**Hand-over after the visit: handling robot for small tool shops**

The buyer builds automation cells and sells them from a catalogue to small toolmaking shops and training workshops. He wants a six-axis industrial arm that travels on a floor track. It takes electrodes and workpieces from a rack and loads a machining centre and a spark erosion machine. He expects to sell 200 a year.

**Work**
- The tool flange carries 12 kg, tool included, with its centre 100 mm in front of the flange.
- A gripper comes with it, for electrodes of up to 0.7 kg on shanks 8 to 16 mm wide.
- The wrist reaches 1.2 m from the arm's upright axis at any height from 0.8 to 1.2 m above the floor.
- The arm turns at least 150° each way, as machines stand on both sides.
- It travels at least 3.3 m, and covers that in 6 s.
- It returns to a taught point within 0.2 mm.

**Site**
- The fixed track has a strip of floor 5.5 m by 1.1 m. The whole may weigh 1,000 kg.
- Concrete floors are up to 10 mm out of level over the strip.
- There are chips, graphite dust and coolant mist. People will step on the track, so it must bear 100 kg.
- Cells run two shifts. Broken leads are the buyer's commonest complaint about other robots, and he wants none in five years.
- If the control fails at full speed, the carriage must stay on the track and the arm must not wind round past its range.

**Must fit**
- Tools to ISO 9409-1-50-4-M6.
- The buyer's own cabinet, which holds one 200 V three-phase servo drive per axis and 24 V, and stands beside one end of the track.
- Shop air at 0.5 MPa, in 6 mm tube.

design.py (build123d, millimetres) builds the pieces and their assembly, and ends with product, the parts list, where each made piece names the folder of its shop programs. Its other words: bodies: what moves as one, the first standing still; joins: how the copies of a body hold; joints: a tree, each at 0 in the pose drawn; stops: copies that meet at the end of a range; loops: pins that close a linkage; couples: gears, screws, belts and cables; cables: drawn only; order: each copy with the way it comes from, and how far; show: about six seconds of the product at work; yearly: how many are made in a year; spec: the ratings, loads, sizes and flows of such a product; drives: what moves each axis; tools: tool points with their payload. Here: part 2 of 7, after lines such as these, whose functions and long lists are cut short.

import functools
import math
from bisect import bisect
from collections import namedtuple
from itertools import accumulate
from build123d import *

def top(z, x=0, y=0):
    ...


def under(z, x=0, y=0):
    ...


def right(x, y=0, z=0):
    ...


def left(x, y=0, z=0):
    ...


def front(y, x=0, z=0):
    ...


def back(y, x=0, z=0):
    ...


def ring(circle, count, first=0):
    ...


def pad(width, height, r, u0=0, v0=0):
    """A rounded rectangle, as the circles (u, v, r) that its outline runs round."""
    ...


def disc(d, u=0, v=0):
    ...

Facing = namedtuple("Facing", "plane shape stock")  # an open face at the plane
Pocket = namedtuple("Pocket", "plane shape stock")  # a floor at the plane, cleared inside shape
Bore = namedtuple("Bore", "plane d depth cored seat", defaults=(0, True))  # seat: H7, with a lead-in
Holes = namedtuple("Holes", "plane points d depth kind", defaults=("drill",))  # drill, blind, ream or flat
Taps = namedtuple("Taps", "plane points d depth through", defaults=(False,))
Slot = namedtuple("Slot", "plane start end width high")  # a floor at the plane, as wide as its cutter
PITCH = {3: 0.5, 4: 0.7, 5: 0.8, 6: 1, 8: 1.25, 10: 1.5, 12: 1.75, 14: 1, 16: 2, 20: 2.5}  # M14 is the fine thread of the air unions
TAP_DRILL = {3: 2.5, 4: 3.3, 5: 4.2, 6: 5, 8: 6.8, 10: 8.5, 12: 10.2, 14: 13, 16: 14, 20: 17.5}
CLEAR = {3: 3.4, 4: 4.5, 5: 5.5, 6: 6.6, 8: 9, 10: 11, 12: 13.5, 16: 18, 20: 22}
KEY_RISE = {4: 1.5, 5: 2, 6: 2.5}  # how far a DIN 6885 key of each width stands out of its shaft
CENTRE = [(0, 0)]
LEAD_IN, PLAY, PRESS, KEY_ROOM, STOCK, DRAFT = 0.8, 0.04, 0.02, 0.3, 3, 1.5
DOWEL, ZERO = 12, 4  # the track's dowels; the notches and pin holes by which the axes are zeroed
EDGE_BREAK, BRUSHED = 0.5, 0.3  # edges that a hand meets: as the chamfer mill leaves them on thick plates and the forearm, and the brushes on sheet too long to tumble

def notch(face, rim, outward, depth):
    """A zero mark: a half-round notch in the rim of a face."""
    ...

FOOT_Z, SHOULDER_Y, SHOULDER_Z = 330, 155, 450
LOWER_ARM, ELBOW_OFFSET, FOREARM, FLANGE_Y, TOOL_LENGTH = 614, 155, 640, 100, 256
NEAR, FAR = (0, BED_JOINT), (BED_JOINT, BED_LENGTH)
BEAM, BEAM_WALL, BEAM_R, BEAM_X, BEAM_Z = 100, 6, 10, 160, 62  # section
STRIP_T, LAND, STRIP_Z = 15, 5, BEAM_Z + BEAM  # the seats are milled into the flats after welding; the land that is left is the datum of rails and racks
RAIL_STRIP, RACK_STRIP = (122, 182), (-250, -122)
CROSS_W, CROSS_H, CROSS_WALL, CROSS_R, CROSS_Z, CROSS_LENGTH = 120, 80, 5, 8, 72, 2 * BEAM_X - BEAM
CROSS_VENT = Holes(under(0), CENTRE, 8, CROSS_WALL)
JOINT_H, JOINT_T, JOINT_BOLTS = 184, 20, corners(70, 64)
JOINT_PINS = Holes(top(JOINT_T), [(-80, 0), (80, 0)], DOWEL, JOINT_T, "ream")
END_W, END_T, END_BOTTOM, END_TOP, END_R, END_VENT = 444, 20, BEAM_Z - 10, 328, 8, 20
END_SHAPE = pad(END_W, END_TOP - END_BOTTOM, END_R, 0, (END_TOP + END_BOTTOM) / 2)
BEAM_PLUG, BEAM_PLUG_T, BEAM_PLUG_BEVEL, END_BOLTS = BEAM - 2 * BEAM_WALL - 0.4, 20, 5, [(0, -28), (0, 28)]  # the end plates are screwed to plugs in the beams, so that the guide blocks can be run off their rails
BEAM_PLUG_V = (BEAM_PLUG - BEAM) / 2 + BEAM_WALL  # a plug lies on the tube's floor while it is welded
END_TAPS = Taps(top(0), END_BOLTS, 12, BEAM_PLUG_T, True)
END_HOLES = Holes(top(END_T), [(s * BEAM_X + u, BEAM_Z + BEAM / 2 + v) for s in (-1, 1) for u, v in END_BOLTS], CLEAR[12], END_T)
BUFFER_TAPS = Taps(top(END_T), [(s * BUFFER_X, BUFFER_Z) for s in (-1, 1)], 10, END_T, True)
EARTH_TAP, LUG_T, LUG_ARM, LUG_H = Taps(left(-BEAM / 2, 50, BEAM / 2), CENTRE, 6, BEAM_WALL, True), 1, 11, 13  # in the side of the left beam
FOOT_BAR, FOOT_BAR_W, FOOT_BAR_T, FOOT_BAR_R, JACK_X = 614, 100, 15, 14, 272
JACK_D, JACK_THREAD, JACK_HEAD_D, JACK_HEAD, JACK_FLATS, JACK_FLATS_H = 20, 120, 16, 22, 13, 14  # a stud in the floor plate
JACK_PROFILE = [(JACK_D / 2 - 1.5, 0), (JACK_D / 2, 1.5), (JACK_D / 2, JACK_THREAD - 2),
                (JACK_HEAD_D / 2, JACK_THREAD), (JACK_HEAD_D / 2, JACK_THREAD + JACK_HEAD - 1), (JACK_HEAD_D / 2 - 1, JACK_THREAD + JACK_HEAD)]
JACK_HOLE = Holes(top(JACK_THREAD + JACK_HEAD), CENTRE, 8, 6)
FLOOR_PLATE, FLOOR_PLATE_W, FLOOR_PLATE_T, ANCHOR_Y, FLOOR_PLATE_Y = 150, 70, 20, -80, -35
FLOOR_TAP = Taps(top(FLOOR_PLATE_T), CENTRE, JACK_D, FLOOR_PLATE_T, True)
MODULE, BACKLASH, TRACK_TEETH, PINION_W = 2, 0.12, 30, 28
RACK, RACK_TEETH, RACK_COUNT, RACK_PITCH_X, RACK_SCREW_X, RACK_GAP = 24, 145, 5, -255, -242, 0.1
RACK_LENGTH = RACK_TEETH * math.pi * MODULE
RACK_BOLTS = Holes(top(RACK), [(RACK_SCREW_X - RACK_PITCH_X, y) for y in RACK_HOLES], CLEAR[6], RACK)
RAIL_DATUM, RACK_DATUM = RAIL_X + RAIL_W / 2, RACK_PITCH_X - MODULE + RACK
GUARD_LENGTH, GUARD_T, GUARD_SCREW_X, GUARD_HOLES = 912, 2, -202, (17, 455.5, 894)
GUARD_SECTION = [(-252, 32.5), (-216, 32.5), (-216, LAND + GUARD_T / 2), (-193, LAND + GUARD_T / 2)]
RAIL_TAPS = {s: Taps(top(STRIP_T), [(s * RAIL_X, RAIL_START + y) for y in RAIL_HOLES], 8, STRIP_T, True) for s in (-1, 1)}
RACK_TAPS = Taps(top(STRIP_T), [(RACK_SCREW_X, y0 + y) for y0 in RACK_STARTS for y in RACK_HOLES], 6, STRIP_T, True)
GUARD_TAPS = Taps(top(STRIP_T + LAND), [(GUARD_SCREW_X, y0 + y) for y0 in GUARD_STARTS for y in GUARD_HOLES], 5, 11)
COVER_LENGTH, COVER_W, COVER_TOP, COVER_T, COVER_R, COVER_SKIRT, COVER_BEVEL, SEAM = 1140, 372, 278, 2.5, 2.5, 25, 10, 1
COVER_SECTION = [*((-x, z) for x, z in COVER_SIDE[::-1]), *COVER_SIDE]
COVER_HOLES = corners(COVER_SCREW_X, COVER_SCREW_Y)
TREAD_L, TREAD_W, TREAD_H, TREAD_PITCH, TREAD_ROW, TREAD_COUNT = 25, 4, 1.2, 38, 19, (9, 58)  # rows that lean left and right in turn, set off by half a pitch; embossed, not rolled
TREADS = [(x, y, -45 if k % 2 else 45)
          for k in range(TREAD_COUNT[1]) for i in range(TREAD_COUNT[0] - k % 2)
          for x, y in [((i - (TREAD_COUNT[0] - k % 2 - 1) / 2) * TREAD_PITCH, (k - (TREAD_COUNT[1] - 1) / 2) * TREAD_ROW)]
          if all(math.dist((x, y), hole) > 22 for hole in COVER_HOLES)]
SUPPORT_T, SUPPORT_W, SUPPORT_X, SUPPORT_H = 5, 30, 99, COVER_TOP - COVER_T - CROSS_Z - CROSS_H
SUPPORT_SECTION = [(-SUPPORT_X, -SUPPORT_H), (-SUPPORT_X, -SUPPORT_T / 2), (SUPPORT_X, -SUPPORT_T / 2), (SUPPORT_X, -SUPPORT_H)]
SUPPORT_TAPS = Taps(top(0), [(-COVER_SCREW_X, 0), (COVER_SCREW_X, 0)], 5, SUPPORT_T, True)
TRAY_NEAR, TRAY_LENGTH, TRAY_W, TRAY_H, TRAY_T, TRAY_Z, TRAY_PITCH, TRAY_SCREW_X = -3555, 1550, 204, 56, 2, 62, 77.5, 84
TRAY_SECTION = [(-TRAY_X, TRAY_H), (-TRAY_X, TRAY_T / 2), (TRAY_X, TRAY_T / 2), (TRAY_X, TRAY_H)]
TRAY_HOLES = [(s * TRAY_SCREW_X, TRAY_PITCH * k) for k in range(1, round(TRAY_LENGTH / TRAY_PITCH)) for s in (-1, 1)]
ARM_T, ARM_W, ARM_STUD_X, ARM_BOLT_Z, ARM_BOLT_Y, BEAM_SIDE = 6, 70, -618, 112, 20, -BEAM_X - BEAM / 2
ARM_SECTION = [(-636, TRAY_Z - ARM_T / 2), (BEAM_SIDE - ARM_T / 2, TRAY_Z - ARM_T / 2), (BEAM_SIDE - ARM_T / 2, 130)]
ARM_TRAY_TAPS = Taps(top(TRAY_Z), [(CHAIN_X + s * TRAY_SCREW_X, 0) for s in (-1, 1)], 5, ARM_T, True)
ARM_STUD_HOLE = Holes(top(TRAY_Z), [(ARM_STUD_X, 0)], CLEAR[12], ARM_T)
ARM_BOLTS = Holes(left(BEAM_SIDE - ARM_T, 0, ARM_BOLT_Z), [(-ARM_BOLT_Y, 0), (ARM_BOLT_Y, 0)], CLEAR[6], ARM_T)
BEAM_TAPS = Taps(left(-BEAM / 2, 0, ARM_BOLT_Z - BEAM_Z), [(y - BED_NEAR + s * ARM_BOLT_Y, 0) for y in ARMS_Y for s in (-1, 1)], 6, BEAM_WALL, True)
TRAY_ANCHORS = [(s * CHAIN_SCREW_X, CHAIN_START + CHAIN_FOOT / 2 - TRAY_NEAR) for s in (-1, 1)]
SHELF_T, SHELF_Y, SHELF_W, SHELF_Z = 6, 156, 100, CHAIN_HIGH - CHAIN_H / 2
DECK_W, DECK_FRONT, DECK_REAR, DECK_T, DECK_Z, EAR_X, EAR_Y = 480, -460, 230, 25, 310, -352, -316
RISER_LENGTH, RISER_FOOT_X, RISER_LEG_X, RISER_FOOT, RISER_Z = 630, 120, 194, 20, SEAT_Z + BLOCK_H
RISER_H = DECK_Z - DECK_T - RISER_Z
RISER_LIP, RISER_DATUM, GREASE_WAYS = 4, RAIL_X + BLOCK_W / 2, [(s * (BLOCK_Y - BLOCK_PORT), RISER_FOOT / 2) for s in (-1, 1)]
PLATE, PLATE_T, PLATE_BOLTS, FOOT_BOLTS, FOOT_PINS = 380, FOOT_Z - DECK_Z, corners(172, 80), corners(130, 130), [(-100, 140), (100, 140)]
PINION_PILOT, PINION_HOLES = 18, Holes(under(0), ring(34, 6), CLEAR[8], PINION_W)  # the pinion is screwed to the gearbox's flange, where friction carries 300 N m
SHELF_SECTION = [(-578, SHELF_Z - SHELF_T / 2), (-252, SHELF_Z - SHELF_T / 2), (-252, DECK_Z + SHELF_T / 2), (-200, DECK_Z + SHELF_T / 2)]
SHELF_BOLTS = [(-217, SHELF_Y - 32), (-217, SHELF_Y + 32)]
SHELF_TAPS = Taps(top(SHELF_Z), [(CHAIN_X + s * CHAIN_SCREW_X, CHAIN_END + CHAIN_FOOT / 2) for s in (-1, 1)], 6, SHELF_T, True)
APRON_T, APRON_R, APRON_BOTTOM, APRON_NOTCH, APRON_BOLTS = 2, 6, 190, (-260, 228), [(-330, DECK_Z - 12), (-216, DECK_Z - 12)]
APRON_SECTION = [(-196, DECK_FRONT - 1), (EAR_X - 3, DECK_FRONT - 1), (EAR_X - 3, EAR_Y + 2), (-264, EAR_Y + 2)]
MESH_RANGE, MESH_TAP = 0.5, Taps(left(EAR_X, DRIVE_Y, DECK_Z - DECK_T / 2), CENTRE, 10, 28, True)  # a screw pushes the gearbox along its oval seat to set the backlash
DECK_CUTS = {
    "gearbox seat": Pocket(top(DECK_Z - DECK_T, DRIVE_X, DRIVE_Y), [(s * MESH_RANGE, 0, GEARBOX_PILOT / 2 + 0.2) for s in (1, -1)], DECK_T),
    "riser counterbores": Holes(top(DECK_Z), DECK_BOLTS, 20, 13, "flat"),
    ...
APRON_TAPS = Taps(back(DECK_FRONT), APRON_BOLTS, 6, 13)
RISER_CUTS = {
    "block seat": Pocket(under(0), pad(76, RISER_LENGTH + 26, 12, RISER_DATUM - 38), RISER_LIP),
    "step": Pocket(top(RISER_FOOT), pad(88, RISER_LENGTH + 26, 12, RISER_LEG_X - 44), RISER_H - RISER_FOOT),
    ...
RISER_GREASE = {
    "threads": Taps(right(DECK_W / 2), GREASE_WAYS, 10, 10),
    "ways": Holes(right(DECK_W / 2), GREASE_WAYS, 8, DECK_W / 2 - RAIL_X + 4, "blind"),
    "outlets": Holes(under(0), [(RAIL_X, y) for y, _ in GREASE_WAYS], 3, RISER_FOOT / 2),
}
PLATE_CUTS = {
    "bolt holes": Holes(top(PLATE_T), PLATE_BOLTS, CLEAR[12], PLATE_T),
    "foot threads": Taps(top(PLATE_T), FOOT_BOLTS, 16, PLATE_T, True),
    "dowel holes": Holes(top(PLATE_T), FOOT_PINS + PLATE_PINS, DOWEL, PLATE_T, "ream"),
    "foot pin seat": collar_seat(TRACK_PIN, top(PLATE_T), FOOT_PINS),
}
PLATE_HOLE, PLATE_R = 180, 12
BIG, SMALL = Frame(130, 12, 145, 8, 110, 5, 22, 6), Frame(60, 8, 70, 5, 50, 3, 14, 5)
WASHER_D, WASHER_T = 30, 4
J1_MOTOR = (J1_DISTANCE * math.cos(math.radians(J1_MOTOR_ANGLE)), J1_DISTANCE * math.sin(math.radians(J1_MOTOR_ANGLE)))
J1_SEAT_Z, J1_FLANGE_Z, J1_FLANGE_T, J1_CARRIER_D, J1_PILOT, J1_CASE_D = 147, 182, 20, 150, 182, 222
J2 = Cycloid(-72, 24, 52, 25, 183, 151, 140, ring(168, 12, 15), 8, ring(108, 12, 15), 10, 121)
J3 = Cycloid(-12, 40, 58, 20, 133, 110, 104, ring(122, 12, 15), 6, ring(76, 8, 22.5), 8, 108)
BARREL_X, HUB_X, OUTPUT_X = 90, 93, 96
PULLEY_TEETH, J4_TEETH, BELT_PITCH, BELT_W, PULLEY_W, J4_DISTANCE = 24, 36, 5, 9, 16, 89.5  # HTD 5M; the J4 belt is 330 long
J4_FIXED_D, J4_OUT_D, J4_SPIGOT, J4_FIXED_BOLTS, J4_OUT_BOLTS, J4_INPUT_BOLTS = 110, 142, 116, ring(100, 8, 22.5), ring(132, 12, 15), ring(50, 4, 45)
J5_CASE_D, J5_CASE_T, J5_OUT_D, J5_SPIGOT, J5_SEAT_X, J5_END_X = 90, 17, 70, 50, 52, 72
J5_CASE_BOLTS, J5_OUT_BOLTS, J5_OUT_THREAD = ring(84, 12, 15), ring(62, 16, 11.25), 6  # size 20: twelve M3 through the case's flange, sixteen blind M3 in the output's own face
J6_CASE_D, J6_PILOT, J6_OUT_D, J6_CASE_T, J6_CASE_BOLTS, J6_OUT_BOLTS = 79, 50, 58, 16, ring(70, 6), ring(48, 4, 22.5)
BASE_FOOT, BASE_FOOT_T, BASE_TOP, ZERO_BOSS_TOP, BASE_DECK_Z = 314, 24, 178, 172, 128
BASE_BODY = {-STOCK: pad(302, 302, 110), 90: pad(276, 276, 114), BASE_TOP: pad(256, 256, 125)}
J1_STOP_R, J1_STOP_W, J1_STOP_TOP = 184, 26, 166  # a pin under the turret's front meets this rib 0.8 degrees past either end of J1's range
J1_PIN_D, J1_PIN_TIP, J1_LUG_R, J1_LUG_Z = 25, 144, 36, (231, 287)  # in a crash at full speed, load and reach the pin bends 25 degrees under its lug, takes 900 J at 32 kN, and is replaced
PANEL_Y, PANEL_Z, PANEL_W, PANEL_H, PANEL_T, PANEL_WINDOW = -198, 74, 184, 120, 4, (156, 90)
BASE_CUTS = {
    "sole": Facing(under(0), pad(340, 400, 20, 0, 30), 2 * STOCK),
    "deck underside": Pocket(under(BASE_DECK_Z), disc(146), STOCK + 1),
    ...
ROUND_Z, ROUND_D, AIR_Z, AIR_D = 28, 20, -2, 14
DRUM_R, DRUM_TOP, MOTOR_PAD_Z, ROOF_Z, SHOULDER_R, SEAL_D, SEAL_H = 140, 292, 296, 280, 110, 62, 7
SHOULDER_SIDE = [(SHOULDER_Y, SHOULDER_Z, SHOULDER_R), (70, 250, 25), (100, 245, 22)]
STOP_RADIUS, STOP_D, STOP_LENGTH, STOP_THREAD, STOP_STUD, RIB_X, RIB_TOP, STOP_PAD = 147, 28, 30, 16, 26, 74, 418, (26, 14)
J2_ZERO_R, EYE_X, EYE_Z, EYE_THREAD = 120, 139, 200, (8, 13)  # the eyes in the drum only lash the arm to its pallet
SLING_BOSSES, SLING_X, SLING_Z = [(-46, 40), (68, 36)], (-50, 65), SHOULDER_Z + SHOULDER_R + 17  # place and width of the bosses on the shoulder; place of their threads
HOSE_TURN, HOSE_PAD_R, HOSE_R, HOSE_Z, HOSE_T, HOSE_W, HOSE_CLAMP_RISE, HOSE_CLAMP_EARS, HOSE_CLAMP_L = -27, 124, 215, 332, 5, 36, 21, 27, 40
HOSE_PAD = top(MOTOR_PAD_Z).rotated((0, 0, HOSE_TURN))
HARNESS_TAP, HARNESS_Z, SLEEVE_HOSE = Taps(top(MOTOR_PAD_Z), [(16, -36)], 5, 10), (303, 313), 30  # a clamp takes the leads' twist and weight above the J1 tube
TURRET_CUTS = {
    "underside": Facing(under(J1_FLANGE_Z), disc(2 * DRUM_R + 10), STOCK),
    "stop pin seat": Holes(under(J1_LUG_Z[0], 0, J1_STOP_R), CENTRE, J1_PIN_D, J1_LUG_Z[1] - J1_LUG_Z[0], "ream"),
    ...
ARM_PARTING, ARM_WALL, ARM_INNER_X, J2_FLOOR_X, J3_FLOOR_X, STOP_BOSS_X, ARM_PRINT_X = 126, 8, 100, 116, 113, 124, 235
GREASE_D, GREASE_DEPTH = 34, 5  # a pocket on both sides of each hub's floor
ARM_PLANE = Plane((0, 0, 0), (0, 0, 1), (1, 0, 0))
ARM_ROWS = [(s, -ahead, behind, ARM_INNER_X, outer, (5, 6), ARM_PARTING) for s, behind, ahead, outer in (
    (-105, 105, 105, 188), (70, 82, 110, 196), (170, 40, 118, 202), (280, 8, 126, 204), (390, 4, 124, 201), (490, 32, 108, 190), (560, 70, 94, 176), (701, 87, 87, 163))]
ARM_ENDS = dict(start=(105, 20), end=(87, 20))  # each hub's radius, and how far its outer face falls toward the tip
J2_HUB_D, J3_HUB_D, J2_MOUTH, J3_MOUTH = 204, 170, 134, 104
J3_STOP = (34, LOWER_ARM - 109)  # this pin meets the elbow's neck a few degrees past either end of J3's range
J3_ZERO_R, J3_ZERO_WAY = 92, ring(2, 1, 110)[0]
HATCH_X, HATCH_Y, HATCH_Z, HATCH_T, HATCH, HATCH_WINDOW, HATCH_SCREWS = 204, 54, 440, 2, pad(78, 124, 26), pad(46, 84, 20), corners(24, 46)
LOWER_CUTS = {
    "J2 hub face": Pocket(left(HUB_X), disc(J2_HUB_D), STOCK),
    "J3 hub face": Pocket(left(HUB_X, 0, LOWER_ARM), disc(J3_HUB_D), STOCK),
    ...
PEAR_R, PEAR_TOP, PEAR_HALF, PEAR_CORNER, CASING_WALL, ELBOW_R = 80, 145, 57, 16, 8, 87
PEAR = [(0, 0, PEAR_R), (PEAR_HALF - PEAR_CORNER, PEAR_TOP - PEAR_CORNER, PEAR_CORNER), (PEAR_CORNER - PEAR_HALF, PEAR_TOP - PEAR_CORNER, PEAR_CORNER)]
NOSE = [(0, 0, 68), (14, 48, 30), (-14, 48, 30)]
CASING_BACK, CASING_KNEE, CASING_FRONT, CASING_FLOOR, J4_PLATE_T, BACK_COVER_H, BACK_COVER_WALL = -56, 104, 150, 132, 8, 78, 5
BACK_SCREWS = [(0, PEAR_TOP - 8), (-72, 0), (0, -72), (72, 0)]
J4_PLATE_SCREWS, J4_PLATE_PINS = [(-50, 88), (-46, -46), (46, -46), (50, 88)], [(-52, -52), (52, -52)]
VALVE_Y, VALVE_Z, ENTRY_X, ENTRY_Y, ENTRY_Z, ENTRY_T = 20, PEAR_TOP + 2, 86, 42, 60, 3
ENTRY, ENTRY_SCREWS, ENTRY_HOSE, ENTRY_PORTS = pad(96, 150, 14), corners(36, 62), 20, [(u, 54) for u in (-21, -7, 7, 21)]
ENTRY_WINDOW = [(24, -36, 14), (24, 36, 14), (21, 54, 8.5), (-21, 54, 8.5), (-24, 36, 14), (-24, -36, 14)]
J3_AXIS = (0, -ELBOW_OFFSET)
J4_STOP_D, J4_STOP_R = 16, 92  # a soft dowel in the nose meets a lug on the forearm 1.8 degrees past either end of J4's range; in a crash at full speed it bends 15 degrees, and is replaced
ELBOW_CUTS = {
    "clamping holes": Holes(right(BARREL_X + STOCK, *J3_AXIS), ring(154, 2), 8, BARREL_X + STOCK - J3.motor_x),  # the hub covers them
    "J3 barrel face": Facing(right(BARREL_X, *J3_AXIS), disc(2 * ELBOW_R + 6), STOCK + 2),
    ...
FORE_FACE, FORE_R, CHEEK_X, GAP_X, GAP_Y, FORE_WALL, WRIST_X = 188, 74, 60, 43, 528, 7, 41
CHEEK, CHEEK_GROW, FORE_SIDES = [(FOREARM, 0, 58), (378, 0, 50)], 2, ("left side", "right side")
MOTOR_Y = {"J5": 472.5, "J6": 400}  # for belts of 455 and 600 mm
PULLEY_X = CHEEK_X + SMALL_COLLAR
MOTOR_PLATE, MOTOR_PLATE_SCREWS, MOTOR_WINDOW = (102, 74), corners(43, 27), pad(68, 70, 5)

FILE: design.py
AIR_TUBE, AIR_BOSS_Y, AIR_BOSS_Z, AIR_PORT_X, AIR_ELBOW = 6, 320, -48, 13, (20, 11, 18)  # the motors' room is shut: the gripper's air leaves it by two unions under the neck; their thread's length, and the height and reach of their outlet
AIR_CLIP, AIR_CLIP_X, AIR_CLIP_Z, AIR_CLIP_H = under(-54, 51, 545), 9, 6.5, 11
GASKET_T, GASKET_FITTED, GASKET_W = 2, 1.4, 4  # under each belt cover
BELT_COVER_H, BELT_COVER_WALL, BELT_COVER_SEAT = 36, 3, 22
BELT_COVER_SCREWS = [(y, s * z) for y, z in ((378, 43), (505, 47), (677, 36.5)) for s in (-1, 1)]
BELT_COVER_NOTCHES, NOTCH_WALL = [[(u, v, 4.2), (u, 1.4 * v, 4.2)] for u, v in BELT_COVER_SCREWS], 1.8  # each screw's head lies in a notch; at the nose the notch runs past its boss, and has a wall of its own
GATE_RIB = [(560, 47, 1.9), (560, 54, 1.1)]  # the melt enters at the tip of a rib, inside the gasket and clear of the forearm
J5_BEARING, J5_BEARING_X, CROSS_BEARING, CROSS_SEAL, J5_ZERO = (55, 72, 9), 44, (12, 21, 5), (14, 24, 7), [(37, 22)]
FORE_CUTS = {
    "J4 flange face": Facing(back(FORE_FACE), disc(2 * FORE_R + 6), STOCK),
    "J4 pilot": Bore(back(FORE_FACE), J4_SPIGOT, 4, 60),
    "J4 threads": Taps(back(FORE_FACE), J4_OUT_BOLTS, 5, 12),
    "J4 zero notch": notch(back(FORE_FACE), (-FORE_R, 0), (-1, 0), 8),
    "left side": Facing(left(-CHEEK_X), [(u, v, r + 2) for u, v, r in CHEEK], STOCK),
    "J5 output hole": Bore(left(-CHEEK_X, FOREARM), J5_BEARING[1] + 2, CHEEK_X - GAP_X + 1, 60, False),
    "J5 reducer seat": Bore(left(-CHEEK_X, FOREARM), J5_CASE_D, CHEEK_X - J5_SEAT_X, J5_BEARING[1] + 2),
    "J5 reducer threads": Taps(left(-J5_SEAT_X, FOREARM), J5_CASE_BOLTS, 3, J5_SEAT_X - GAP_X + 1, True),
    "J5 motor plate threads": Taps(left(-CHEEK_X, MOTOR_Y["J5"]), MOTOR_PLATE_SCREWS, 4, 11, True),
    "left cover threads": Taps(left(-CHEEK_X), BELT_COVER_SCREWS, 4, 10),
    "right side": Facing(right(CHEEK_X), [(u, v, r + 2) for u, v, r in CHEEK], STOCK),
    "J5 bearing seat": Bore(right(CHEEK_X, FOREARM), J5_BEARING[1] + PRESS / 2, CHEEK_X - GAP_X, 60),  # bored through the reducer's seat, in line with it; the outer ring floats: the reducer holds the wrist endwise
    "J5 zero hole": Holes(right(CHEEK_X, FOREARM), J5_ZERO, ZERO, CHEEK_X - GAP_X + 1, "ream"),
    "J6 motor plate threads": Taps(right(CHEEK_X, MOTOR_Y["J6"]), MOTOR_PLATE_SCREWS, 4, 11, True),
    "right cover threads": Taps(right(CHEEK_X), BELT_COVER_SCREWS, 4, 10),
    "air boss face": Pocket(under(AIR_BOSS_Z, 0, AIR_BOSS_Y), pad(66, 32, 7), STOCK),
    "air union threads": Taps(under(AIR_BOSS_Z, 0, AIR_BOSS_Y), ring(2 * AIR_PORT_X, 2), AIR_D, AIR_ELBOW[0], True),
    "air clip seat": Pocket(AIR_CLIP, pad(44, 18, 7), STOCK + 1),
    "air clip thread": Taps(AIR_CLIP, CENTRE, 4, 11),
    "drain": Taps(under(-56, 0, 507), CENTRE, 6, 11, True),
}
WRIST_R, WRIST_NECK, WRIST_NOSE, WRIST_NOSE_D = 42, 43, 62, 80
J5_HUB_X, J5_FLOOR_X, J5_HUB_PILOT, J5_HUB_BOLTS = 30, 23, 12, ring(24, 6, 30)  # a steel hub is screwed to the J5 reducer on the bench; its pilot centres it, and six M6, driven through the trunnion's seat, clamp it to the housing for 120 N m
TRUNNION_SPIGOT, TRUNNION_NOSE_D, TRUNNION_IN, TRUNNION_OUT, TRUNNION_BOLTS = 36, 32, 36, 72, ring(45, 4, 45)
CROSS_SHOULDER = TRUNNION_OUT - CROSS_SEAL[2]
MITRE_MODULE, MITRE_TEETH, MITRE_FACE, MITRE_BORE, MITRE_HUB, MITRE_SCREW = 1.5, 20, 6, 12, 24, 27
WRIST_CUTS = {
    "J5 hub recess": Bore(left(-WRIST_X), J5_OUT_D + 1, WRIST_X - J5_HUB_X, 0, False),
    "J5 hub holes": Holes(left(-J5_HUB_X), J5_HUB_BOLTS, CLEAR[6], J5_HUB_X - J5_FLOOR_X),
    "trunnion seat": Bore(right(WRIST_X), TRUNNION_SPIGOT, WRIST_X + J5_FLOOR_X),
    "J5 hub seat": Holes(right(-J5_FLOOR_X), CENTRE, J5_HUB_PILOT, J5_HUB_X - J5_FLOOR_X + 1, "ream"),  # in line with the trunnion's seat
    "trunnion threads": Taps(right(WRIST_X), TRUNNION_BOLTS, 4, 9),
    "gear room": Bore(front(WRIST_NOSE), 42, WRIST_NOSE + 20, 0, False),
    "grease port": Taps(back(-WRIST_R), CENTRE, 6, WRIST_R - 20, True),
    "grease outlet": Taps(top(WRIST_R), CENTRE, 6, WRIST_R - 20, True),
    "J5 zero hole": Holes(right(WRIST_X), J5_ZERO, ZERO, 6, "ream"),
    "J6 zero notch": notch(front(WRIST_NOSE), (0, WRIST_NOSE_D / 2), (0, 1), 8),
    "J6 reducer seat": Bore(front(WRIST_NOSE), J6_PILOT, 14, 42),
    "J6 reducer threads": Taps(front(WRIST_NOSE), J6_CASE_BOLTS, 4, 11),
}
J5_HUB_RECESS = 2.5
J5_HUB_CUTS = {
    "counterbores": Holes(under(J5_HUB_X), J5_OUT_BOLTS, 6, 3.5, "flat"),
    "screw holes": Holes(under(J5_HUB_X), J5_OUT_BOLTS, CLEAR[3], WRIST_X - J5_HUB_X),
    "housing threads": Taps(under(J5_HUB_X), J5_HUB_BOLTS, 6, WRIST_X - J5_HUB_X - J5_HUB_RECESS, True),
}
TRUNNION_HOLES = Holes(top(CHEEK_X), TRUNNION_BOLTS, CLEAR[4], CHEEK_X - WRIST_X)
CROSS_IN, CROSS_OUT, CROSS_FLAT, CROSS_FLAT_W = 14, PULLEY_X + PULLEY_W, 1, 6
Keyed = namedtuple("Keyed", "shaft key length z")  # keys carry J6's torque through pulley and mitre gears; the set screws only hold them endwise
MITRE_KEY, PULLEY_KEY = Keyed(MITRE_BORE, 4, 14, 25), Keyed(SMALL.shaft, SMALL.key, 12, PULLEY_X + PULLEY_W / 2)

# Tool flange to ISO 9409-1-50-4-M6
TOOL_D, TOOL_T, TOOL_RECESS, TOOL_RECESS_DEPTH, TOOL_SPIGOT, TOOL_BOLTS, TOOL_PIN = 63, 14, 31.5, 6, 24, ring(50, 4, 45), [(0, 25)]
TOOL_CUTS = {
    "tool threads": Taps(top(0), TOOL_BOLTS, 6, TOOL_T, True),
    "dowel hole": Holes(top(0), TOOL_PIN, 6, 7, "ream"),
    "screw holes": Holes(top(0), J6_OUT_BOLTS, CLEAR[4], TOOL_T),
    "counterbores": Holes(top(0), J6_OUT_BOLTS, 8, 5, "flat"),
    "J6 zero notch": notch(top(0), (0, -TOOL_D / 2), (0, -1), 4),
}
ADAPTER_D, ADAPTER_T, STEM_D, STEM_CONE, STEM_END, ADAPTER_GRIP, STEM_GRIP = 64, 44, 22, 54, 100, 12, 52
GRIPPER_PIN_X, GRIPPER_PIN_ROOM = 7.5, 0.3  # the stem centres the gripper; its dowel lies in a short radial slot, and only keeps it from turning
ADAPTER_CUTS = {
    "screw holes": Holes(under(0), TOOL_BOLTS, CLEAR[6], ADAPTER_GRIP),
    "counterbores": Holes(top(ADAPTER_T), TOOL_BOLTS, 11, ADAPTER_T - ADAPTER_GRIP, "flat"),
    "dowel hole": Holes(under(0), [(x, -y) for x, y in TOOL_PIN], 6, 8, "ream"),
    "gripper dowel slot": Slot(top(STEM_END - 2, GRIPPER_PIN_X), (-GRIPPER_PIN_ROOM, 0), (GRIPPER_PIN_ROOM, 0), 3, 5),
}
GRIPPER, JAW_X, JAW, JAW_STROKE, JAW_SCREWS = (52, 26, 50), 14, (10, 12, 24), 5, (7, 17)
JAW_Z = STEM_END + GRIPPER[2]
FINGER_T, FINGER_ROOT = 12, 11
FINGER = [(0, 1), (FINGER_ROOT, 1), (FINGER_ROOT, 28), (-4, 80), (-5, TOOL_LENGTH - JAW_Z), (-13, TOOL_LENGTH - JAW_Z), (-13, 72), (-8, 30), (0, 26)]
FINGER_HOLES = Holes(right(FINGER_ROOT), [(z, 0) for z in JAW_SCREWS], CLEAR[4], FINGER_ROOT)


# ================================================================ modelling features

CUT = Mode.SUBTRACT


def outline(circles, grow=0.0):
    """The face inside a taut band round circles (u, v, r), which are given anticlockwise."""
    circles = [(Vector(u, v), r + grow) for u, v, r in circles]
    if len(circles) == 1:
        return Face(Wire.make_circle(circles[0][1], Plane(circles[0][0])))
    turns = [math.atan2((b - a).Y, (b - a).X) - math.acos((ra - rb) / (b - a).length) for (a, ra), (b, rb) in zip(circles, circles[1:] + circles[:1])]
    rim = lambda k, turn: circles[k][0] + Vector(math.cos(turn), math.sin(turn)) * circles[k][1]
    edges = []
    for k, turn in enumerate(turns):
        sweep = (turn - turns[k - 1]) % math.tau
        edges += [Edge.make_three_point_arc(rim(k, turn - sweep), rim(k, turn - sweep / 2), rim(k, turn)), Edge.make_line(rim(k, turn), rim((k + 1) % len(circles), turn))]
    return Face(Wire(edges))


def slab(plane, circles, z0, z1, grow=0.0, mode=Mode.ADD):
    """An outline extruded between two heights over a plane."""
    extrude(plane.offset(z0) * outline(circles, grow), z1 - z0, dir=plane.z_dir, mode=mode)


def drafted(plane, circles, z0, z1, edge=0, grow=0.0, draft=DRAFT):
    """An outline that narrows by its draft from z0 to z1, with the far edge rounded."""
    solid = Solid.extrude_taper(plane.offset(z0) * outline(circles, grow), plane.z_dir * (z1 - z0), draft) if z1 > z0 else \
        drafted(plane, circles, -z0, -z1, 0, grow, draft).mirror(plane)
    far = solid.faces().sort_by(Axis(plane.origin, plane.z_dir * (z1 - z0)))[-1]
    return solid.fillet(edge, far.edges()) if edge else solid


def rods(plane, points, d, z0, z1, mode=Mode.ADD):
    add([Solid.make_cylinder(d / 2, z1 - z0, Plane(plane.from_local_coords((u, v, z0)), plane.x_dir, plane.z_dir)) for u, v in points], mode=mode)


def block(x0, x1, y0, y1, z0, z1, mode=Mode.ADD):
    with Locations((x0, y0, z0)):
        Box(x1 - x0, y1 - y0, z1 - z0, align=Align.MIN, mode=mode)


def turned(profile, plane=Plane.XY, mode=Mode.ADD):
    """Revolves a closed profile of (radius, height) about the plane's normal. A third number rounds that corner."""
    with BuildSketch(Plane(plane.origin, plane.x_dir, -plane.y_dir)) as half:
        Polygon(*[p[:2] for p in profile], align=None)
        for r, z, radius in (p for p in profile if len(p) > 2):
            fillet(half.vertices().sort_by_distance((r, z))[0], radius)
    revolve(half.sketch, Axis(plane.origin, plane.z_dir), mode=mode)


def machined(*features):
    """Cuts facings, pockets, bores, slots, holes and threads."""
    for kinds in ((Facing, Pocket), (Bore, Slot), (Holes, Taps)):
        if tools := [tool for f in features if isinstance(f, kinds) for tool in removed_by(f)]:
            add(tools, mode=CUT)


def removed_by(f):
    if isinstance(f, (Facing, Pocket)):
        return [Solid.extrude(f.plane * outline(f.shape), f.plane.z_dir * (f.stock + 1))]
    if isinstance(f, Slot):
        return removed_by(Pocket(f.plane, [(*f.start, f.width / 2), (*f.end, f.width / 2)], f.high))
    if isinstance(f, Bore):
        r, lead = f.d / 2, LEAD_IN * f.seat
        return [revolved([(0, -f.depth), (r, -f.depth), *([(r, -lead)] if lead else []), (r + lead, 0), (0, 0)], f.plane)]
    steps = [(0, -f.depth), (f.d / 2, -f.depth), (f.d / 2, 0), (0, 0)]
    if isinstance(f, Taps) and not f.through:  # the tap drill goes two pitches further
        core, floor = TAP_DRILL[f.d] / 2, -f.depth - 2 * PITCH[f.d]
        steps[:1] = [(0, floor), (core, floor), (core, -f.depth)]
    return [revolved(steps, f.plane.shift_origin(f.plane.from_local_coords(uv))) for uv in f.points]


def revolved(profile, plane):
    return Solid.revolve(Face(Wire.make_polygon([plane.from_local_coords((r, 0, z)) for r, z in profile])), 360, Axis(plane.origin, plane.z_dir))


def folded(section, t, r, plane, length, brushed=False):
    """Sheet of thickness t along the mid-line section, bent to the inner radius r, length long and centred on the plane. brushed: its outline is broken on both sides."""
    with BuildSketch(plane) as sketch:
        with BuildLine():
            FilletPolyline(*section, radius=r + t / 2)
        trace(line_width=t)
    sheet = extrude(sketch.sketch, length / 2, both=True)
    if brushed:
        tips = [plane.from_local_coords((u, v, 0)) for u, v in (section[0], section[-1])]
        cut_faces = [*sheet.faces().filter_by(plane), *(sheet.faces().sort_by_distance(tip)[0] for tip in tips)]
        edges = [edge for face in cut_faces for edge in face.edges()]
        chamfer([edge for edge in edges if edges.count(edge) == 1], BRUSHED)


def gear_face(module, teeth, backlash=BACKLASH):
    """Involute teeth of 20 degrees, the first centred on +x."""
    pitch, pressure = module * teeth / 2, math.radians(20)
    base, root, tip = pitch * math.cos(pressure), pitch - 1.25 * module, pitch + module
    involute = lambda r: math.tan(a := math.acos(min(base / r, 1))) - a
    half = lambda r: (math.pi * module / 2 - backlash) / (2 * pitch) + involute(pitch) - involute(r)
    at = lambda r, a: Vector(r * math.cos(a), r * math.sin(a))
    start, edges = max(root, base), []
    for k in range(teeth):
        a, b = math.tau * k / teeth, math.tau * (k + 1) / teeth
        rising, falling = ([at(r, a + s * half(r)) for r in (start, (start + tip) / 2 - module / 8, tip)] for s in (-1, 1))
        floor = [falling[0], *([at(root, a + half(root)), at(root, b - half(root))] if start > root else []), at(start, b - half(start))]
        edges += [Edge.make_three_point_arc(*rising), Edge.make_line(rising[2], falling[2]), Edge.make_three_point_arc(*falling[::-1]), *map(Edge.make_line, floor, floor[1:])]
    return Face(Wire(edges))


def key_top(frame):
    return frame.shaft / 2 + KEY_RISE[frame.key]


def keyed_bore(frame, z0, z1):
    """A bore with a DIN 6885 keyway toward +x."""
    rods(Plane.XY, CENTRE, frame.shaft, z0, z1, CUT)
    block(0, key_top(frame) + KEY_ROOM, -frame.key / 2, frame.key / 2, z0, z1, CUT)


def key(frame, z0, z1):
    block(0, key_top(frame), -(frame.key - PLAY) / 2, (frame.key - PLAY) / 2, z0, z1)


def ring_bore(seat, cord):
    return seat - cord * 5 / 3


def ring_groove(seat, cord, z):
    root, half = ring_bore(seat, cord) / 2, cord * 2 / 3
    turned([(root, z - half), (seat / 2, z - half), (seat / 2, z + half), (root, z + half)], mode=CUT)


def section(x, y0, y1, z0, z1, n, mid, slope):
    """A link's outline across X at x. n: 2 is an ellipse, 6 nearly square. Both halves lean in from mid by the draft."""
    y, half, edges = (y0 + y1) / 2, (y1 - y0) / 2, []
    for high, power in zip((z1 - mid, z0 - mid), n):
        lean = min(slope * abs(high), 0.6 * half)
        turns = [k * math.pi / 400 for k in range(401)]
        rise = [abs(math.sin(t)) ** (2 / power) if 0 < k < 400 else 0 for k, t in enumerate(turns)]
        fine = [Vector(x, y + (half - lean * r) * math.copysign(abs(math.cos(t)) ** (2 / power), math.cos(t)), mid + high * r) for t, r in zip(turns, rise)]
        run = [0, *accumulate((b - a).length for a, b in zip(fine, fine[1:]))]
        spots = [(bisect(run, s := run[-1] * k / 12) - 1, s) for k in range(1, 12)]
        points = [fine[0], *(fine[i] + (fine[i + 1] - fine[i]) * ((s - run[i]) / (run[i + 1] - run[i])) for i, s in spots), fine[-1]]
        ways = [Vector(0, -lean, way * high).normalized() * (run[-1] / 12) for way in (1, -1)]
        edges.append(Edge.make_spline(points, ways, parameters=list(range(13)), scale=False))
    return Wire(edges)


def barrel_end(row, depth, fall):
    """Rows that close a link in a half round about its joint."""
    x, y0, y1, z0, z1, n, mid = row
    y, out = (y0 + y1) / 2, []
    for f in (0.12, 0.2, 0.3, 0.4, 0.5, 0.6, 0.7, 0.8, 0.87, 0.93, 0.97, 0.99, 1):
        fz, out_by = 1 - (1 - f) ** 4 * 1.3, math.sqrt(1 - f * f)
        out.append((x + depth * (1 - out_by), y + (y0 - y) * f, y + (y1 - y) * f, mid + (z0 - mid) * fz, mid + (z1 - fall * out_by - mid) * fz, n, mid))
    return out


def even(rows):
    """Rows at even steps, on curves that pass through the given ones and never overshoot them."""
    flat = [(*r[:5], *(r[5] if isinstance(r[5], tuple) else (r[5], r[5])), r[6]) for r in rows]
    steps = [math.hypot(b[0] - a[0], max(abs(v - u) for u, v in zip(a[1:5], b[1:5]))) for a, b in zip(flat, flat[1:])]
    rates = [[(v - u) / h for u, v in zip(a, b)] for a, b, h in zip(flat, flat[1:], steps)]
    slopes = [rates[0], *([2 * p * q / (p + q) if p * q > 0 else 0 for p, q in zip(a, b)] for a, b in zip(rates, rates[1:])), rates[-1]]
    out, count = [], min(max(round(sum(steps) / 15), 20), 40)
    for i in range(count):
        s, k = i * sum(steps) / (count - 1), 0
        while k < len(steps) - 1 and s > steps[k]:
            s, k = s - steps[k], k + 1
        t, h = s / steps[k], steps[k]
        r = [(1 + 2 * t) * (1 - t) ** 2 * a + t * (1 - t) ** 2 * h * p + t * t * (3 - 2 * t) * b + t * t * (t - 1) * h * q for a, b, p, q in zip(flat[k], flat[k + 1], slopes[k], slopes[k + 1])]
        out.append((*r[:5], (r[5], r[6]), r[7]))
    return out


def lofted(rows, plane, wall=0.0, start=None, end=None):
    """A smooth link along the plane's X through rows (x, y0, y1, z0, z1, n, mid); with a wall, the room inside it."""
    if wall:
        slope = lambda k, i: (rows[min(k + 1, len(rows) - 1)][i] - rows[max(k - 1, 0)][i]) / (rows[min(k + 1, len(rows) - 1)][0] - rows[max(k - 1, 0)][0])
        rows = [(r[0], *(r[i] + wall * math.hypot(1, slope(k, i)) * (1 if i % 2 else -1) for i in range(1, 5)), *r[5:]) for k, r in enumerate(rows)]
    if start:
        rows = barrel_end((rows[0][0] + wall, *rows[0][1:]), start[0] - wall, start[1]) + rows[1:]
    if end:
        rows = rows[:-1] + barrel_end((rows[-1][0] - wall, *rows[-1][1:]), wall - end[0], end[1])[::-1]
    rows = even(rows)
    near = [(rows[max(k - 1, 0)], rows[min(k + 1, len(rows) - 1)]) for k in range(len(rows))]
    steep = [min(math.hypot(1, max(abs(b[1] - a[1]), abs(b[2] - a[2])) / (b[0] - a[0])), 4) for a, b in near]
    return Solid.make_loft([plane * section(*r, math.tan(math.radians(DRAFT)) * s) for r, s in zip(rows, steep)])


def both_ways(plane, circles, z0, z1, edge=0, grow=0.0):
    """An outline drafted to either side of a parting plane, out to z0 below it and z1 above."""
    return [drafted(plane, circles, 0, z, edge, grow) for z in (z0, z1)]


# ================================================================ track


def box_tube(plane, w, h, wall, r, length):
    slab(plane, pad(w, h, r), 0, length)
    slab(plane, pad(w, h, r), 0, length, -wall, CUT)


def within(span, *patterns):
    """Those holes of the patterns that lie on one length of the bed."""
    return [f._replace(points=[uv for uv in f.points if span[0] < f.plane.from_local_coords(uv).Y < span[1]]) for f in patterns]


def beam(span, *patterns):
    with BuildPart() as p:
        box_tube(front(span[0], 0, BEAM / 2), BEAM, BEAM, BEAM_WALL, BEAM_R, span[1] - span[0])
        machined(*within(span, *patterns))
    return p.part


def make_right_beam():
    return beam(NEAR)


def make_far_right_beam():
    return beam(FAR)


def make_left_beam():
    return beam(NEAR, BEAM_TAPS, EARTH_TAP)


def make_far_left_beam():
    return beam(FAR, BEAM_TAPS)


def make_joint_plate():
    with BuildPart() as p:
        slab(Plane.XY, pad(CROSS_LENGTH, JOINT_H, END_R), 0, JOINT_T)
        rods(Plane.XY, JOINT_BOLTS, CLEAR[16], 0, JOINT_T, CUT)
        machined(JOINT_PINS)
    return p.part


def make_cross_member():
    with BuildPart() as p:
        box_tube(right(-CROSS_LENGTH / 2, 0, CROSS_H / 2), CROSS_W, CROSS_H, CROSS_WALL, CROSS_R, CROSS_LENGTH)
        machined(CROSS_VENT)
    return p.part


def strip(span, sides, land, *patterns):
    with BuildPart() as p:
        block(*sides, *span, 0, STRIP_T)
        block(*land, *span, STRIP_T, STRIP_T + LAND)
        machined(*within(span, *patterns))
    return p.part


def make_rail_strip(span=NEAR):
    return strip(span, RAIL_STRIP, (RAIL_DATUM, RAIL_STRIP[1]), RAIL_TAPS[1])


def make_far_rail_strip():
    return make_rail_strip(FAR)

def make_rack_strip(span=NEAR):
    return strip(span, RACK_STRIP, (RACK_DATUM, -RAIL_DATUM), RAIL_TAPS[-1], RACK_TAPS, GUARD_TAPS)


def make_far_rack_strip():
    return make_rack_strip(FAR)


def make_foot_bar():
    with BuildPart() as p:
        slab(Plane.XY, pad(FOOT_BAR, FOOT_BAR_W, FOOT_BAR_R), 0, FOOT_BAR_T)
        chamfer(p.edges().filter_by(Plane.XY), BRUSHED)
        rods(Plane.XY, [(-JACK_X, 0), (JACK_X, 0)], CLEAR[JACK_D], 0, FOOT_BAR_T, CUT)
    return p.part


def make_beam_plug():
    """Its bevel takes the weld, which is dressed flush."""
    with BuildPart() as p:
        with Locations((0, BEAM_PLUG_V, -BEAM_PLUG_T / 2)):
            Box(BEAM_PLUG, BEAM_PLUG, BEAM_PLUG_T)
        chamfer(p.faces().sort_by(Axis.Z)[-1].edges(), BEAM_PLUG_BEVEL)
        slab(Plane.XY, pad(BEAM_PLUG, BEAM_PLUG, BEAM_R - BEAM_WALL, 0, BEAM_PLUG_V), -BEAM_PLUG_T, 0, mode=Mode.INTERSECT)
        rods(Plane.XY, CENTRE, END_VENT, -BEAM_PLUG_T, 0, CUT)
        machined(END_TAPS)
    return p.part


def make_end_plate():
    with BuildPart() as p:
        slab(Plane.XY, END_SHAPE, 0, END_T)
        chamfer(p.edges().filter_by(Plane.XY), EDGE_BREAK)
        rods(Plane.XY, [(s * BEAM_X, BEAM_Z + BEAM / 2) for s in (-1, 1)], END_VENT, 0, END_T, CUT)
        machined(BUFFER_TAPS, END_HOLES)
    return p.part


def make_cover_support():
    with BuildPart() as p:
        folded(SUPPORT_SECTION, SUPPORT_T, SUPPORT_T, Plane.XZ, SUPPORT_W)
        machined(SUPPORT_TAPS)
    return p.part


def make_levelling_screw():
    r, end = JACK_D / 2, JACK_THREAD + JACK_HEAD
    with BuildPart() as p:
        turned([(0, 0), *JACK_PROFILE, (0, end)])
        machined(JACK_HOLE)
        for s in (-1, 1):
            block(-r, r, *sorted((s * JACK_FLATS / 2, s * r)), end - JACK_FLATS_H, end, CUT)
    return p.part


def make_floor_plate():
    with BuildPart() as p:
        slab(Plane.XY, pad(FLOOR_PLATE_W, FLOOR_PLATE, 10, 0, FLOOR_PLATE_Y), 0, FLOOR_PLATE_T)
        machined(FLOOR_TAP)
        rods(Plane.XY, [(0, ANCHOR_Y)], CLEAR[16], 0, FLOOR_PLATE_T, CUT)  # for an M16 anchor, which belongs to the floor
    return p.part


def make_rack():
    """Teeth toward -x on the pitch line x = 0; both ends lie in the middle of a gap."""
    pitch, slope = math.pi * MODULE, math.tan(math.radians(20))
    half = lambda x: (pitch / 2 - BACKLASH) / 2 + x * slope
    root, tip = 1.25 * MODULE, -MODULE
    teeth = [(x, (k + 0.5) * pitch + s * half(x)) for k in range(RACK_TEETH) for x, s in ((root, -1), (tip, -1), (tip, 1), (root, 1))]
    with BuildPart() as p:
        with BuildSketch():
            Polygon((RACK + tip, RACK_GAP), (RACK + tip, RACK_LENGTH - RACK_GAP), (root, RACK_LENGTH - RACK_GAP), *teeth[::-1], (root, RACK_GAP), align=None)
        extrude(amount=RACK)
        machined(RACK_BOLTS)
    return p.part


def make_rack_guard():
    with BuildPart() as p:
        folded(GUARD_SECTION, GUARD_T, GUARD_T, back((GUARD_LENGTH - SEAM) / 2), GUARD_LENGTH - SEAM, brushed=True)
        rods(top(LAND), [(GUARD_SCREW_X, y) for y in GUARD_HOLES], CLEAR[5], 0, GUARD_T, CUT)
    return p.part


def make_checker_cover():
    with BuildPart() as p:
        folded(COVER_SECTION, COVER_T, COVER_R, Plane.XZ, COVER_LENGTH - SEAM, brushed=True)
        rods(Plane.XY, COVER_HOLES, CLEAR[5], -COVER_T, 0, CUT)
    ends = [(s * (TREAD_L - TREAD_W) / 2, 0, TREAD_W / 2 + TREAD_H) for s in (1, -1)]
    root, *tread = drafted(Plane.XY, ends, 0, TREAD_H, draft=45).faces().sort_by(Axis.Z)
    faces = list(p.faces().sort_by(SortBy.AREA))
    for flat in (faces.pop(), faces.pop()):  # each tread stands up from the top of the sheet and leaves a hollow underneath
        places = [Pos(x, y, flat.center().Z) * Rot(0, 0, turn) for x, y, turn in TREADS]
        faces += [Face(flat.outer_wire(), flat.inner_wires() + [place * root.outer_wire() for place in places]), *(place * face for place in places for face in tread)]
    return Solid(Shell(faces))


def make_tray():
    with BuildPart() as p:
        folded(TRAY_SECTION, TRAY_T, TRAY_T, back((TRAY_LENGTH - SEAM) / 2), TRAY_LENGTH - SEAM, brushed=True)
        rods(Plane.XY, TRAY_HOLES, CLEAR[5], 0, TRAY_T, CUT)
        rods(Plane.XY, TRAY_ANCHORS, CLEAR[6], 0, TRAY_T, CUT)
    return p.part


def make_tray_bracket():
    with BuildPart() as p:
        folded(ARM_SECTION, ARM_T, ARM_T, Plane.XZ, ARM_W, brushed=True)
        machined(ARM_TRAY_TAPS, ARM_STUD_HOLE, ARM_BOLTS)
    return p.part


def deck_outline():
    with BuildSketch() as s:
        Polygon((DECK_W / 2, DECK_FRONT), (DECK_W / 2, DECK_REAR), (-DECK_W / 2, DECK_REAR), (-DECK_W / 2, EAR_Y), (EAR_X, EAR_Y), (EAR_X, DECK_FRONT), align=None)
        fillet(s.vertices(), 6)
    return s.face()


def make_carriage_plate():
    with BuildPart() as p:
        extrude(top(DECK_Z - DECK_T) * deck_outline(), DECK_T, dir=(0, 0, 1))
        chamfer(p.edges().filter_by(Plane.XY), EDGE_BREAK)
        machined(*DECK_CUTS.values(), APRON_TAPS, MESH_TAP)
    return p.part


def make_riser():
    with BuildPart() as p:
        block(RISER_FOOT_X, DECK_W / 2, -RISER_LENGTH / 2, RISER_LENGTH / 2, -RISER_LIP, RISER_H)
        machined(*RISER_CUTS.values(), *RISER_GREASE.values())
    return p.part


def make_robot_plate():
    with BuildPart() as p:
        slab(Plane.XY, pad(PLATE, PLATE, PLATE_R), 0, PLATE_T)
        chamfer(p.edges().filter_by(Plane.XY), EDGE_BREAK)
        rods(Plane.XY, CENTRE, PLATE_HOLE, 0, PLATE_T, CUT)
        machined(*PLATE_CUTS.values())
    return p.part


def make_pinion_guard():
    height = DECK_Z - APRON_BOTTOM
    with BuildPart() as p:
        folded(APRON_SECTION, APRON_T, APRON_R, top(APRON_BOTTOM + height / 2), height)
        block(APRON_NOTCH[0], 0, DECK_FRONT - 10, DECK_FRONT + 10, 0, APRON_NOTCH[1], CUT)
        rods(back(DECK_FRONT), APRON_BOLTS, CLEAR[6], 0, APRON_T, CUT)
        rods(MESH_TAP.plane, CENTRE, 8, 0, 6, CUT)  # for the key
    return p.part


def make_chain_bracket():
    with BuildPart() as p:
        folded(SHELF_SECTION, SHELF_T, SHELF_T, back(SHELF_Y), SHELF_W, brushed=True)
        rods(top(DECK_Z), SHELF_BOLTS, CLEAR[8], 0, SHELF_T, CUT)
        machined(SHELF_TAPS)
    return p.part


def make_track_pinion():
    with BuildPart() as p:
        extrude(gear_face(MODULE, TRACK_TEETH), PINION_W, dir=(0, 0, 1))
        machined(Bore(top(PINION_W), PINION_PILOT, PINION_W), PINION_HOLES)
    return p.part


def make_shaft_washer():
    with BuildPart() as p:
        turned([(CLEAR[6] / 2, 0), (WASHER_D / 2, 0), (WASHER_D / 2, WASHER_T - 0.5), (WASHER_D / 2 - 0.5, WASHER_T), (CLEAR[6] / 2, WASHER_T)])
    return p.part


# ================================================================ the arm's castings: outside and room as cast, then the cuts


@functools.cache
def base_outside():
    with BuildPart() as p:
        loft([top(z) * outline(shape) for z, shape in BASE_BODY.items()])
        fillet(p.edges().group_by(Axis.Z)[-1], 4)
        add(drafted(Plane.XY, pad(BASE_FOOT, BASE_FOOT, 30), -STOCK, BASE_FOOT_T + 2, 5))
        fillet(p.edges(Select.NEW), 5)
        add(drafted(Plane.XY, pad(PANEL_W + 10, 120, 8, 0, PANEL_Y + 55), -STOCK, PANEL_Z + PANEL_H / 2 + 6, 5, draft=1.1))
        fillet(p.edges(Select.NEW), 5)
        add(drafted(Plane.XY, pad(62, 40, 7, 0, -124), PANEL_Z + PANEL_H / 2, ZERO_BOSS_TOP, 4))  # zero mark boss
        fillet(p.edges(Select.NEW), 5)
        add(drafted(Plane.XY, pad(J1_STOP_W + 1, 60, 4, 0, 21 - J1_STOP_R), PANEL_Z + PANEL_H / 2, J1_STOP_TOP, 2))  # stop rib
        fillet(p.edges(Select.NEW), 1.9)
    return p.part


@functools.cache
def base_room():
    deck = BASE_DECK_Z - STOCK
    with BuildPart() as p:
        loft([top(-STOCK) * outline(pad(250, 250, 96)), top(30) * outline(pad(262, 256, 96)), top(deck) * outline(pad(248, 248, 112))], ruled=True)
        fillet(p.edges().group_by(Axis.Z)[-1], 8)
        slab(back(0, 0, PANEL_Z), pad(*PANEL_WINDOW, 8), 60, -PANEL_Y + 8)
        rods(Plane.XY, CENTRE, 42, deck - 1, J1_SEAT_Z + 6)
        turned([(0, J1_SEAT_Z + 5), (82, J1_SEAT_Z + 5, 2), (88, J1_SEAT_Z - 5, 4), (116, J1_SEAT_Z - 5, 5), (118, BASE_TOP + 1), (0, BASE_TOP + 1)])
    return p.part


def make_base():
    with BuildPart() as p:
        add(base_outside())
        add(base_room(), mode=CUT)
        machined(*BASE_CUTS.values())
    return p.part


@functools.cache
def turret_outside():
    low, rib_y = J1_FLANGE_Z - STOCK, SHOULDER_Y - STOP_RADIUS
    with BuildPart() as p:
        turned([(0, low), (DRUM_R + 2, low), (DRUM_R - 1, DRUM_TOP - 2, 14), (0, DRUM_TOP + 1)])
        add(both_ways(right(0), SHOULDER_SIDE, J2.motor_x + 3, BARREL_X - 2, 7))
        loft([top(DRUM_TOP - 12) * outline(pad(58, 170, 14, 62, -15)), top(335) * outline(pad(44, 116, 12, 67.5, 10)), top(RIB_TOP + STOCK) * outline(pad(30, 70, 10, RIB_X - 2, rib_y + 17))])
        fillet(p.edges(Select.NEW), 8)
        turned([(0, 222), (48, 222, 18), (58, 274), (0, 274)], top(0, *J1_MOTOR))  # pinion pocket
        add(drafted(top(0, *J1_MOTOR), pad(140, 140, 14), 270, MOTOR_PAD_Z + STOCK))
        fillet(p.edges(Select.NEW), 3)
        add(drafted(left(-40, SHOULDER_Y, SHOULDER_Z), disc(186), 0, -J2.motor_x - 40 + STOCK))
        add(drafted(right(60, SHOULDER_Y, SHOULDER_Z), disc(2 * SHOULDER_R - 12), 0, BARREL_X - 60 + STOCK))
        add([drafted(HOSE_PAD, pad(21, 38, 5, HOSE_PAD_R), -14, 0), drafted(HARNESS_TAP.plane, disc(15, *HARNESS_TAP.points[0]), -8, 0)])
        for x, width in SLING_BOSSES:  # the right one also has the zero mark
            add(drafted(top(0, x, SHOULDER_Y), pad(width, 44, 7), SHOULDER_Z + SHOULDER_R - 12, SLING_Z + 2, 3))
        add(drafted(Plane.XY, [(0, J1_STOP_R, J1_LUG_R), (0, 90, J1_LUG_R + 8)], *J1_LUG_Z, 4))  # lug for the stop pin
    return p.part


@functools.cache
def drum_room():
    with BuildPart() as p:
        r = J1_PILOT / 2 - STOCK
        turned([(0, J1_FLANGE_Z - STOCK), (r, J1_FLANGE_Z - STOCK), (r, 212), (127, 214, 8), (126, ROOF_Z, 10), (0, ROOF_Z)])
        turned([(0, 234), (35, 234, 10), (35, MOTOR_PAD_Z + STOCK), (0, MOTOR_PAD_Z + STOCK)], top(0, *J1_MOTOR))
    return p.part


@functools.cache
def shoulder_room():
    with BuildPart() as p:
        slab(right(0), [(SHOULDER_Y, SHOULDER_Z, SHOULDER_R - 15), (85, 332, 26), (130, 332, 26)], J2.motor_x + 18, 18)
        fillet(p.edges().filter_by(Plane.YZ), 8)
        add(drafted(right(0, 108, 326), pad(84, 32, 14), 0, 72, 8))  # cores out the foot of the barrel
        rods(right(0, SHOULDER_Y, SHOULDER_Z), CENTRE, BIG.pilot - 2 * STOCK, J2.motor_x - STOCK, 0)
        rods(right(0, SHOULDER_Y, SHOULDER_Z), CENTRE, J2.pilot - 2 * STOCK, 0, J2.seat + STOCK)
        rods(right(0, SHOULDER_Y, SHOULDER_Z), CENTRE, J2.case_d + 2 - 2 * STOCK, J2.seat + STOCK, BARREL_X + STOCK)
    return p.part


def make_turret():
    with BuildPart() as p:
        add(turret_outside())
        add([drum_room(), shoulder_room()], mode=CUT)
        machined(*TURRET_CUTS.values())
    return p.part


@functools.cache
def lower_arm_outside():
    inner, outer = left(ARM_PARTING), right(ARM_PARTING)
    with BuildPart() as p:
        add(lofted(ARM_ROWS, ARM_PLANE, **ARM_ENDS))
        for shape in (disc(J2_HUB_D - 18), disc(J3_HUB_D - 14, 0, -LOWER_ARM), [(0, -STOP_RADIUS, 18), (0, -J2_ZERO_R, 10)], disc(36, J3_STOP[0], -J3_STOP[1])):
            add(drafted(inner, shape, 4, ARM_PARTING - HUB_X + STOCK))
        add(both_ways(Plane((ARM_PARTING, 0, LOWER_ARM), (0, *J3_ZERO_WAY), (1, 0, 0)), pad(26, 30, 4, J3_ZERO_R - 12.5), HUB_X - STOCK - ARM_PARTING, 3))  # zero mark boss
        add([drafted(right(0, 0, z), disc(GREASE_D), HUB_X - STOCK, OUTPUT_X + GREASE_DEPTH, 2, draft=8) for z in (0, LOWER_ARM)], mode=CUT)
        add(drafted(outer, [(HATCH_Y + u, HATCH_Z + v, r) for u, v, r in HATCH], 30, HATCH_X + STOCK - ARM_PARTING, grow=2))
        fillet(p.edges(Select.NEW), 6)
    return p.part


@functools.cache
def lower_arm_room():
    with BuildPart() as p:
        add(lofted(ARM_ROWS, ARM_PLANE, ARM_WALL, **ARM_ENDS))
        for z, mouth, floor in ((0, J2_MOUTH, J2_FLOOR_X), (LOWER_ARM, J3_MOUTH, J3_FLOOR_X)):
            add(drafted(right(0, 0, z), disc(mouth + 34), HUB_X, floor + STOCK, 4, draft=20), mode=CUT)
            add(drafted(right(0, 0, z), disc(GREASE_D), floor + STOCK, floor - GREASE_DEPTH, 2, draft=8))
            add(drafted(right(0, 0, z), disc(mouth + 3), ARM_PARTING + 4, ARM_PRINT_X))
        add([drafted(right(0, *pin), disc(38), HUB_X, STOP_BOSS_X, 5) for pin in ((0, STOP_RADIUS), J3_STOP)], mode=CUT)
        add(drafted(left(0, HATCH_Y, HATCH_Z), HATCH, -HATCH_X, -HATCH_X + 22, 4), mode=CUT)
        add(drafted(right(0, HATCH_Y, HATCH_Z), HATCH_WINDOW, 160, ARM_PRINT_X))
    return p.part


def make_lower_arm():
    with BuildPart() as p:
        add(lower_arm_outside())
        add(lower_arm_room(), mode=CUT)
        machined(*LOWER_CUTS.values())
    return p.part


def casing_body(grow, y0, y1):
    """The pear-shaped case round J4, which falls to a round nose."""
    with BuildPart() as p:
        loft([front(y0) * outline(PEAR, grow), front(CASING_KNEE + grow) * outline(PEAR, grow), front(y1) * outline(NOSE, grow + (CASING_FRONT - y1) / 4)], ruled=True)
    return p.part


@functools.cache
def elbow_outside():
    neck = [(*J3_AXIS, ELBOW_R), (84, -40, 30), (-26, -40, 28)]
    with BuildPart() as p:
        add(casing_body(0, CASING_BACK - STOCK, CASING_FRONT + STOCK))
        add(both_ways(right(0), neck, J3.motor_x + 3, BARREL_X - 6, 5))
        add(drafted(right(60, *J3_AXIS), disc(2 * ELBOW_R - 6), 0, BARREL_X - 60 + STOCK))
        add(drafted(left(-2, *J3_AXIS), pad(132, 130, 20), 0, STOCK - J3.motor_x - 2))
        add(drafted(right(0, ENTRY_Y, ENTRY_Z), ENTRY, 0, ENTRY_X + STOCK, grow=3))
        add(both_ways(right(0, VALVE_Y, VALVE_Z - 4), pad(148, 16, 6), -42, 42))
        add(both_ways(right(0), pad(44, 44, 6, CASING_FRONT - 19.5, J4_STOP_R - 4), -22, 22, 3))  # boss for the J4 stop pin
    return p.part


@functools.cache
def casing_room():
    with BuildPart() as p:
        add(casing_body(-CASING_WALL, CASING_BACK - STOCK, CASING_FLOOR - STOCK))
        rods(back(0), BACK_SCREWS, 15, -CASING_BACK - 22, -CASING_BACK + STOCK, CUT)
        for u, v in J4_PLATE_SCREWS:
            slab(back(0), [(u, v, 7.5), (u * 1.25, v * (1.25 if v < 0 else 1), 7.5)], -CASING_BACK - 22, -CASING_BACK + STOCK, mode=CUT)
        add(drafted(right(0, 30, -44), pad(116, 68, 16), 0, 70, 8))  # cores out the neck
        rods(front(0), CENTRE, 54, CASING_KNEE, CASING_FRONT + STOCK)
        slab(right(0, ENTRY_Y, ENTRY_Z), ENTRY_WINDOW, 30, ENTRY_X + STOCK)
    return p.part


@functools.cache
def barrel_room():
    r, recess = J3.pilot / 2 - STOCK, J3.case_d / 2 + 1 - STOCK
    with BuildPart() as p:
        turned([(0, J3.motor_x - STOCK), (r, J3.motor_x - STOCK), (r, 2), (60, 12, 5), (60, 28, 5), (r, 36), (r, J3.seat + STOCK), (recess, J3.seat + STOCK), (recess, BARREL_X + STOCK), (0, BARREL_X + STOCK)], right(0, *J3_AXIS))
    return p.part


def make_elbow():
    with BuildPart() as p:
        add(elbow_outside())
        add([casing_room(), barrel_room()], mode=CUT)
        machined(*ELBOW_CUTS.values())
    return p.part


@functools.cache
def back_cover_outside():
    return drafted(Plane.XY, PEAR, -2, BACK_COVER_H, 9, draft=2)


@functools.cache
def back_cover_room():
    with BuildPart() as p:
        add(drafted(Plane.XY, PEAR, -2, BACK_COVER_H - BACK_COVER_WALL, 5, -BACK_COVER_WALL, 2))
        add([drafted(top(0, u, v), disc(17), BACK_COVER_H, -3) for u, v in BACK_SCREWS], mode=CUT)
    return p.part
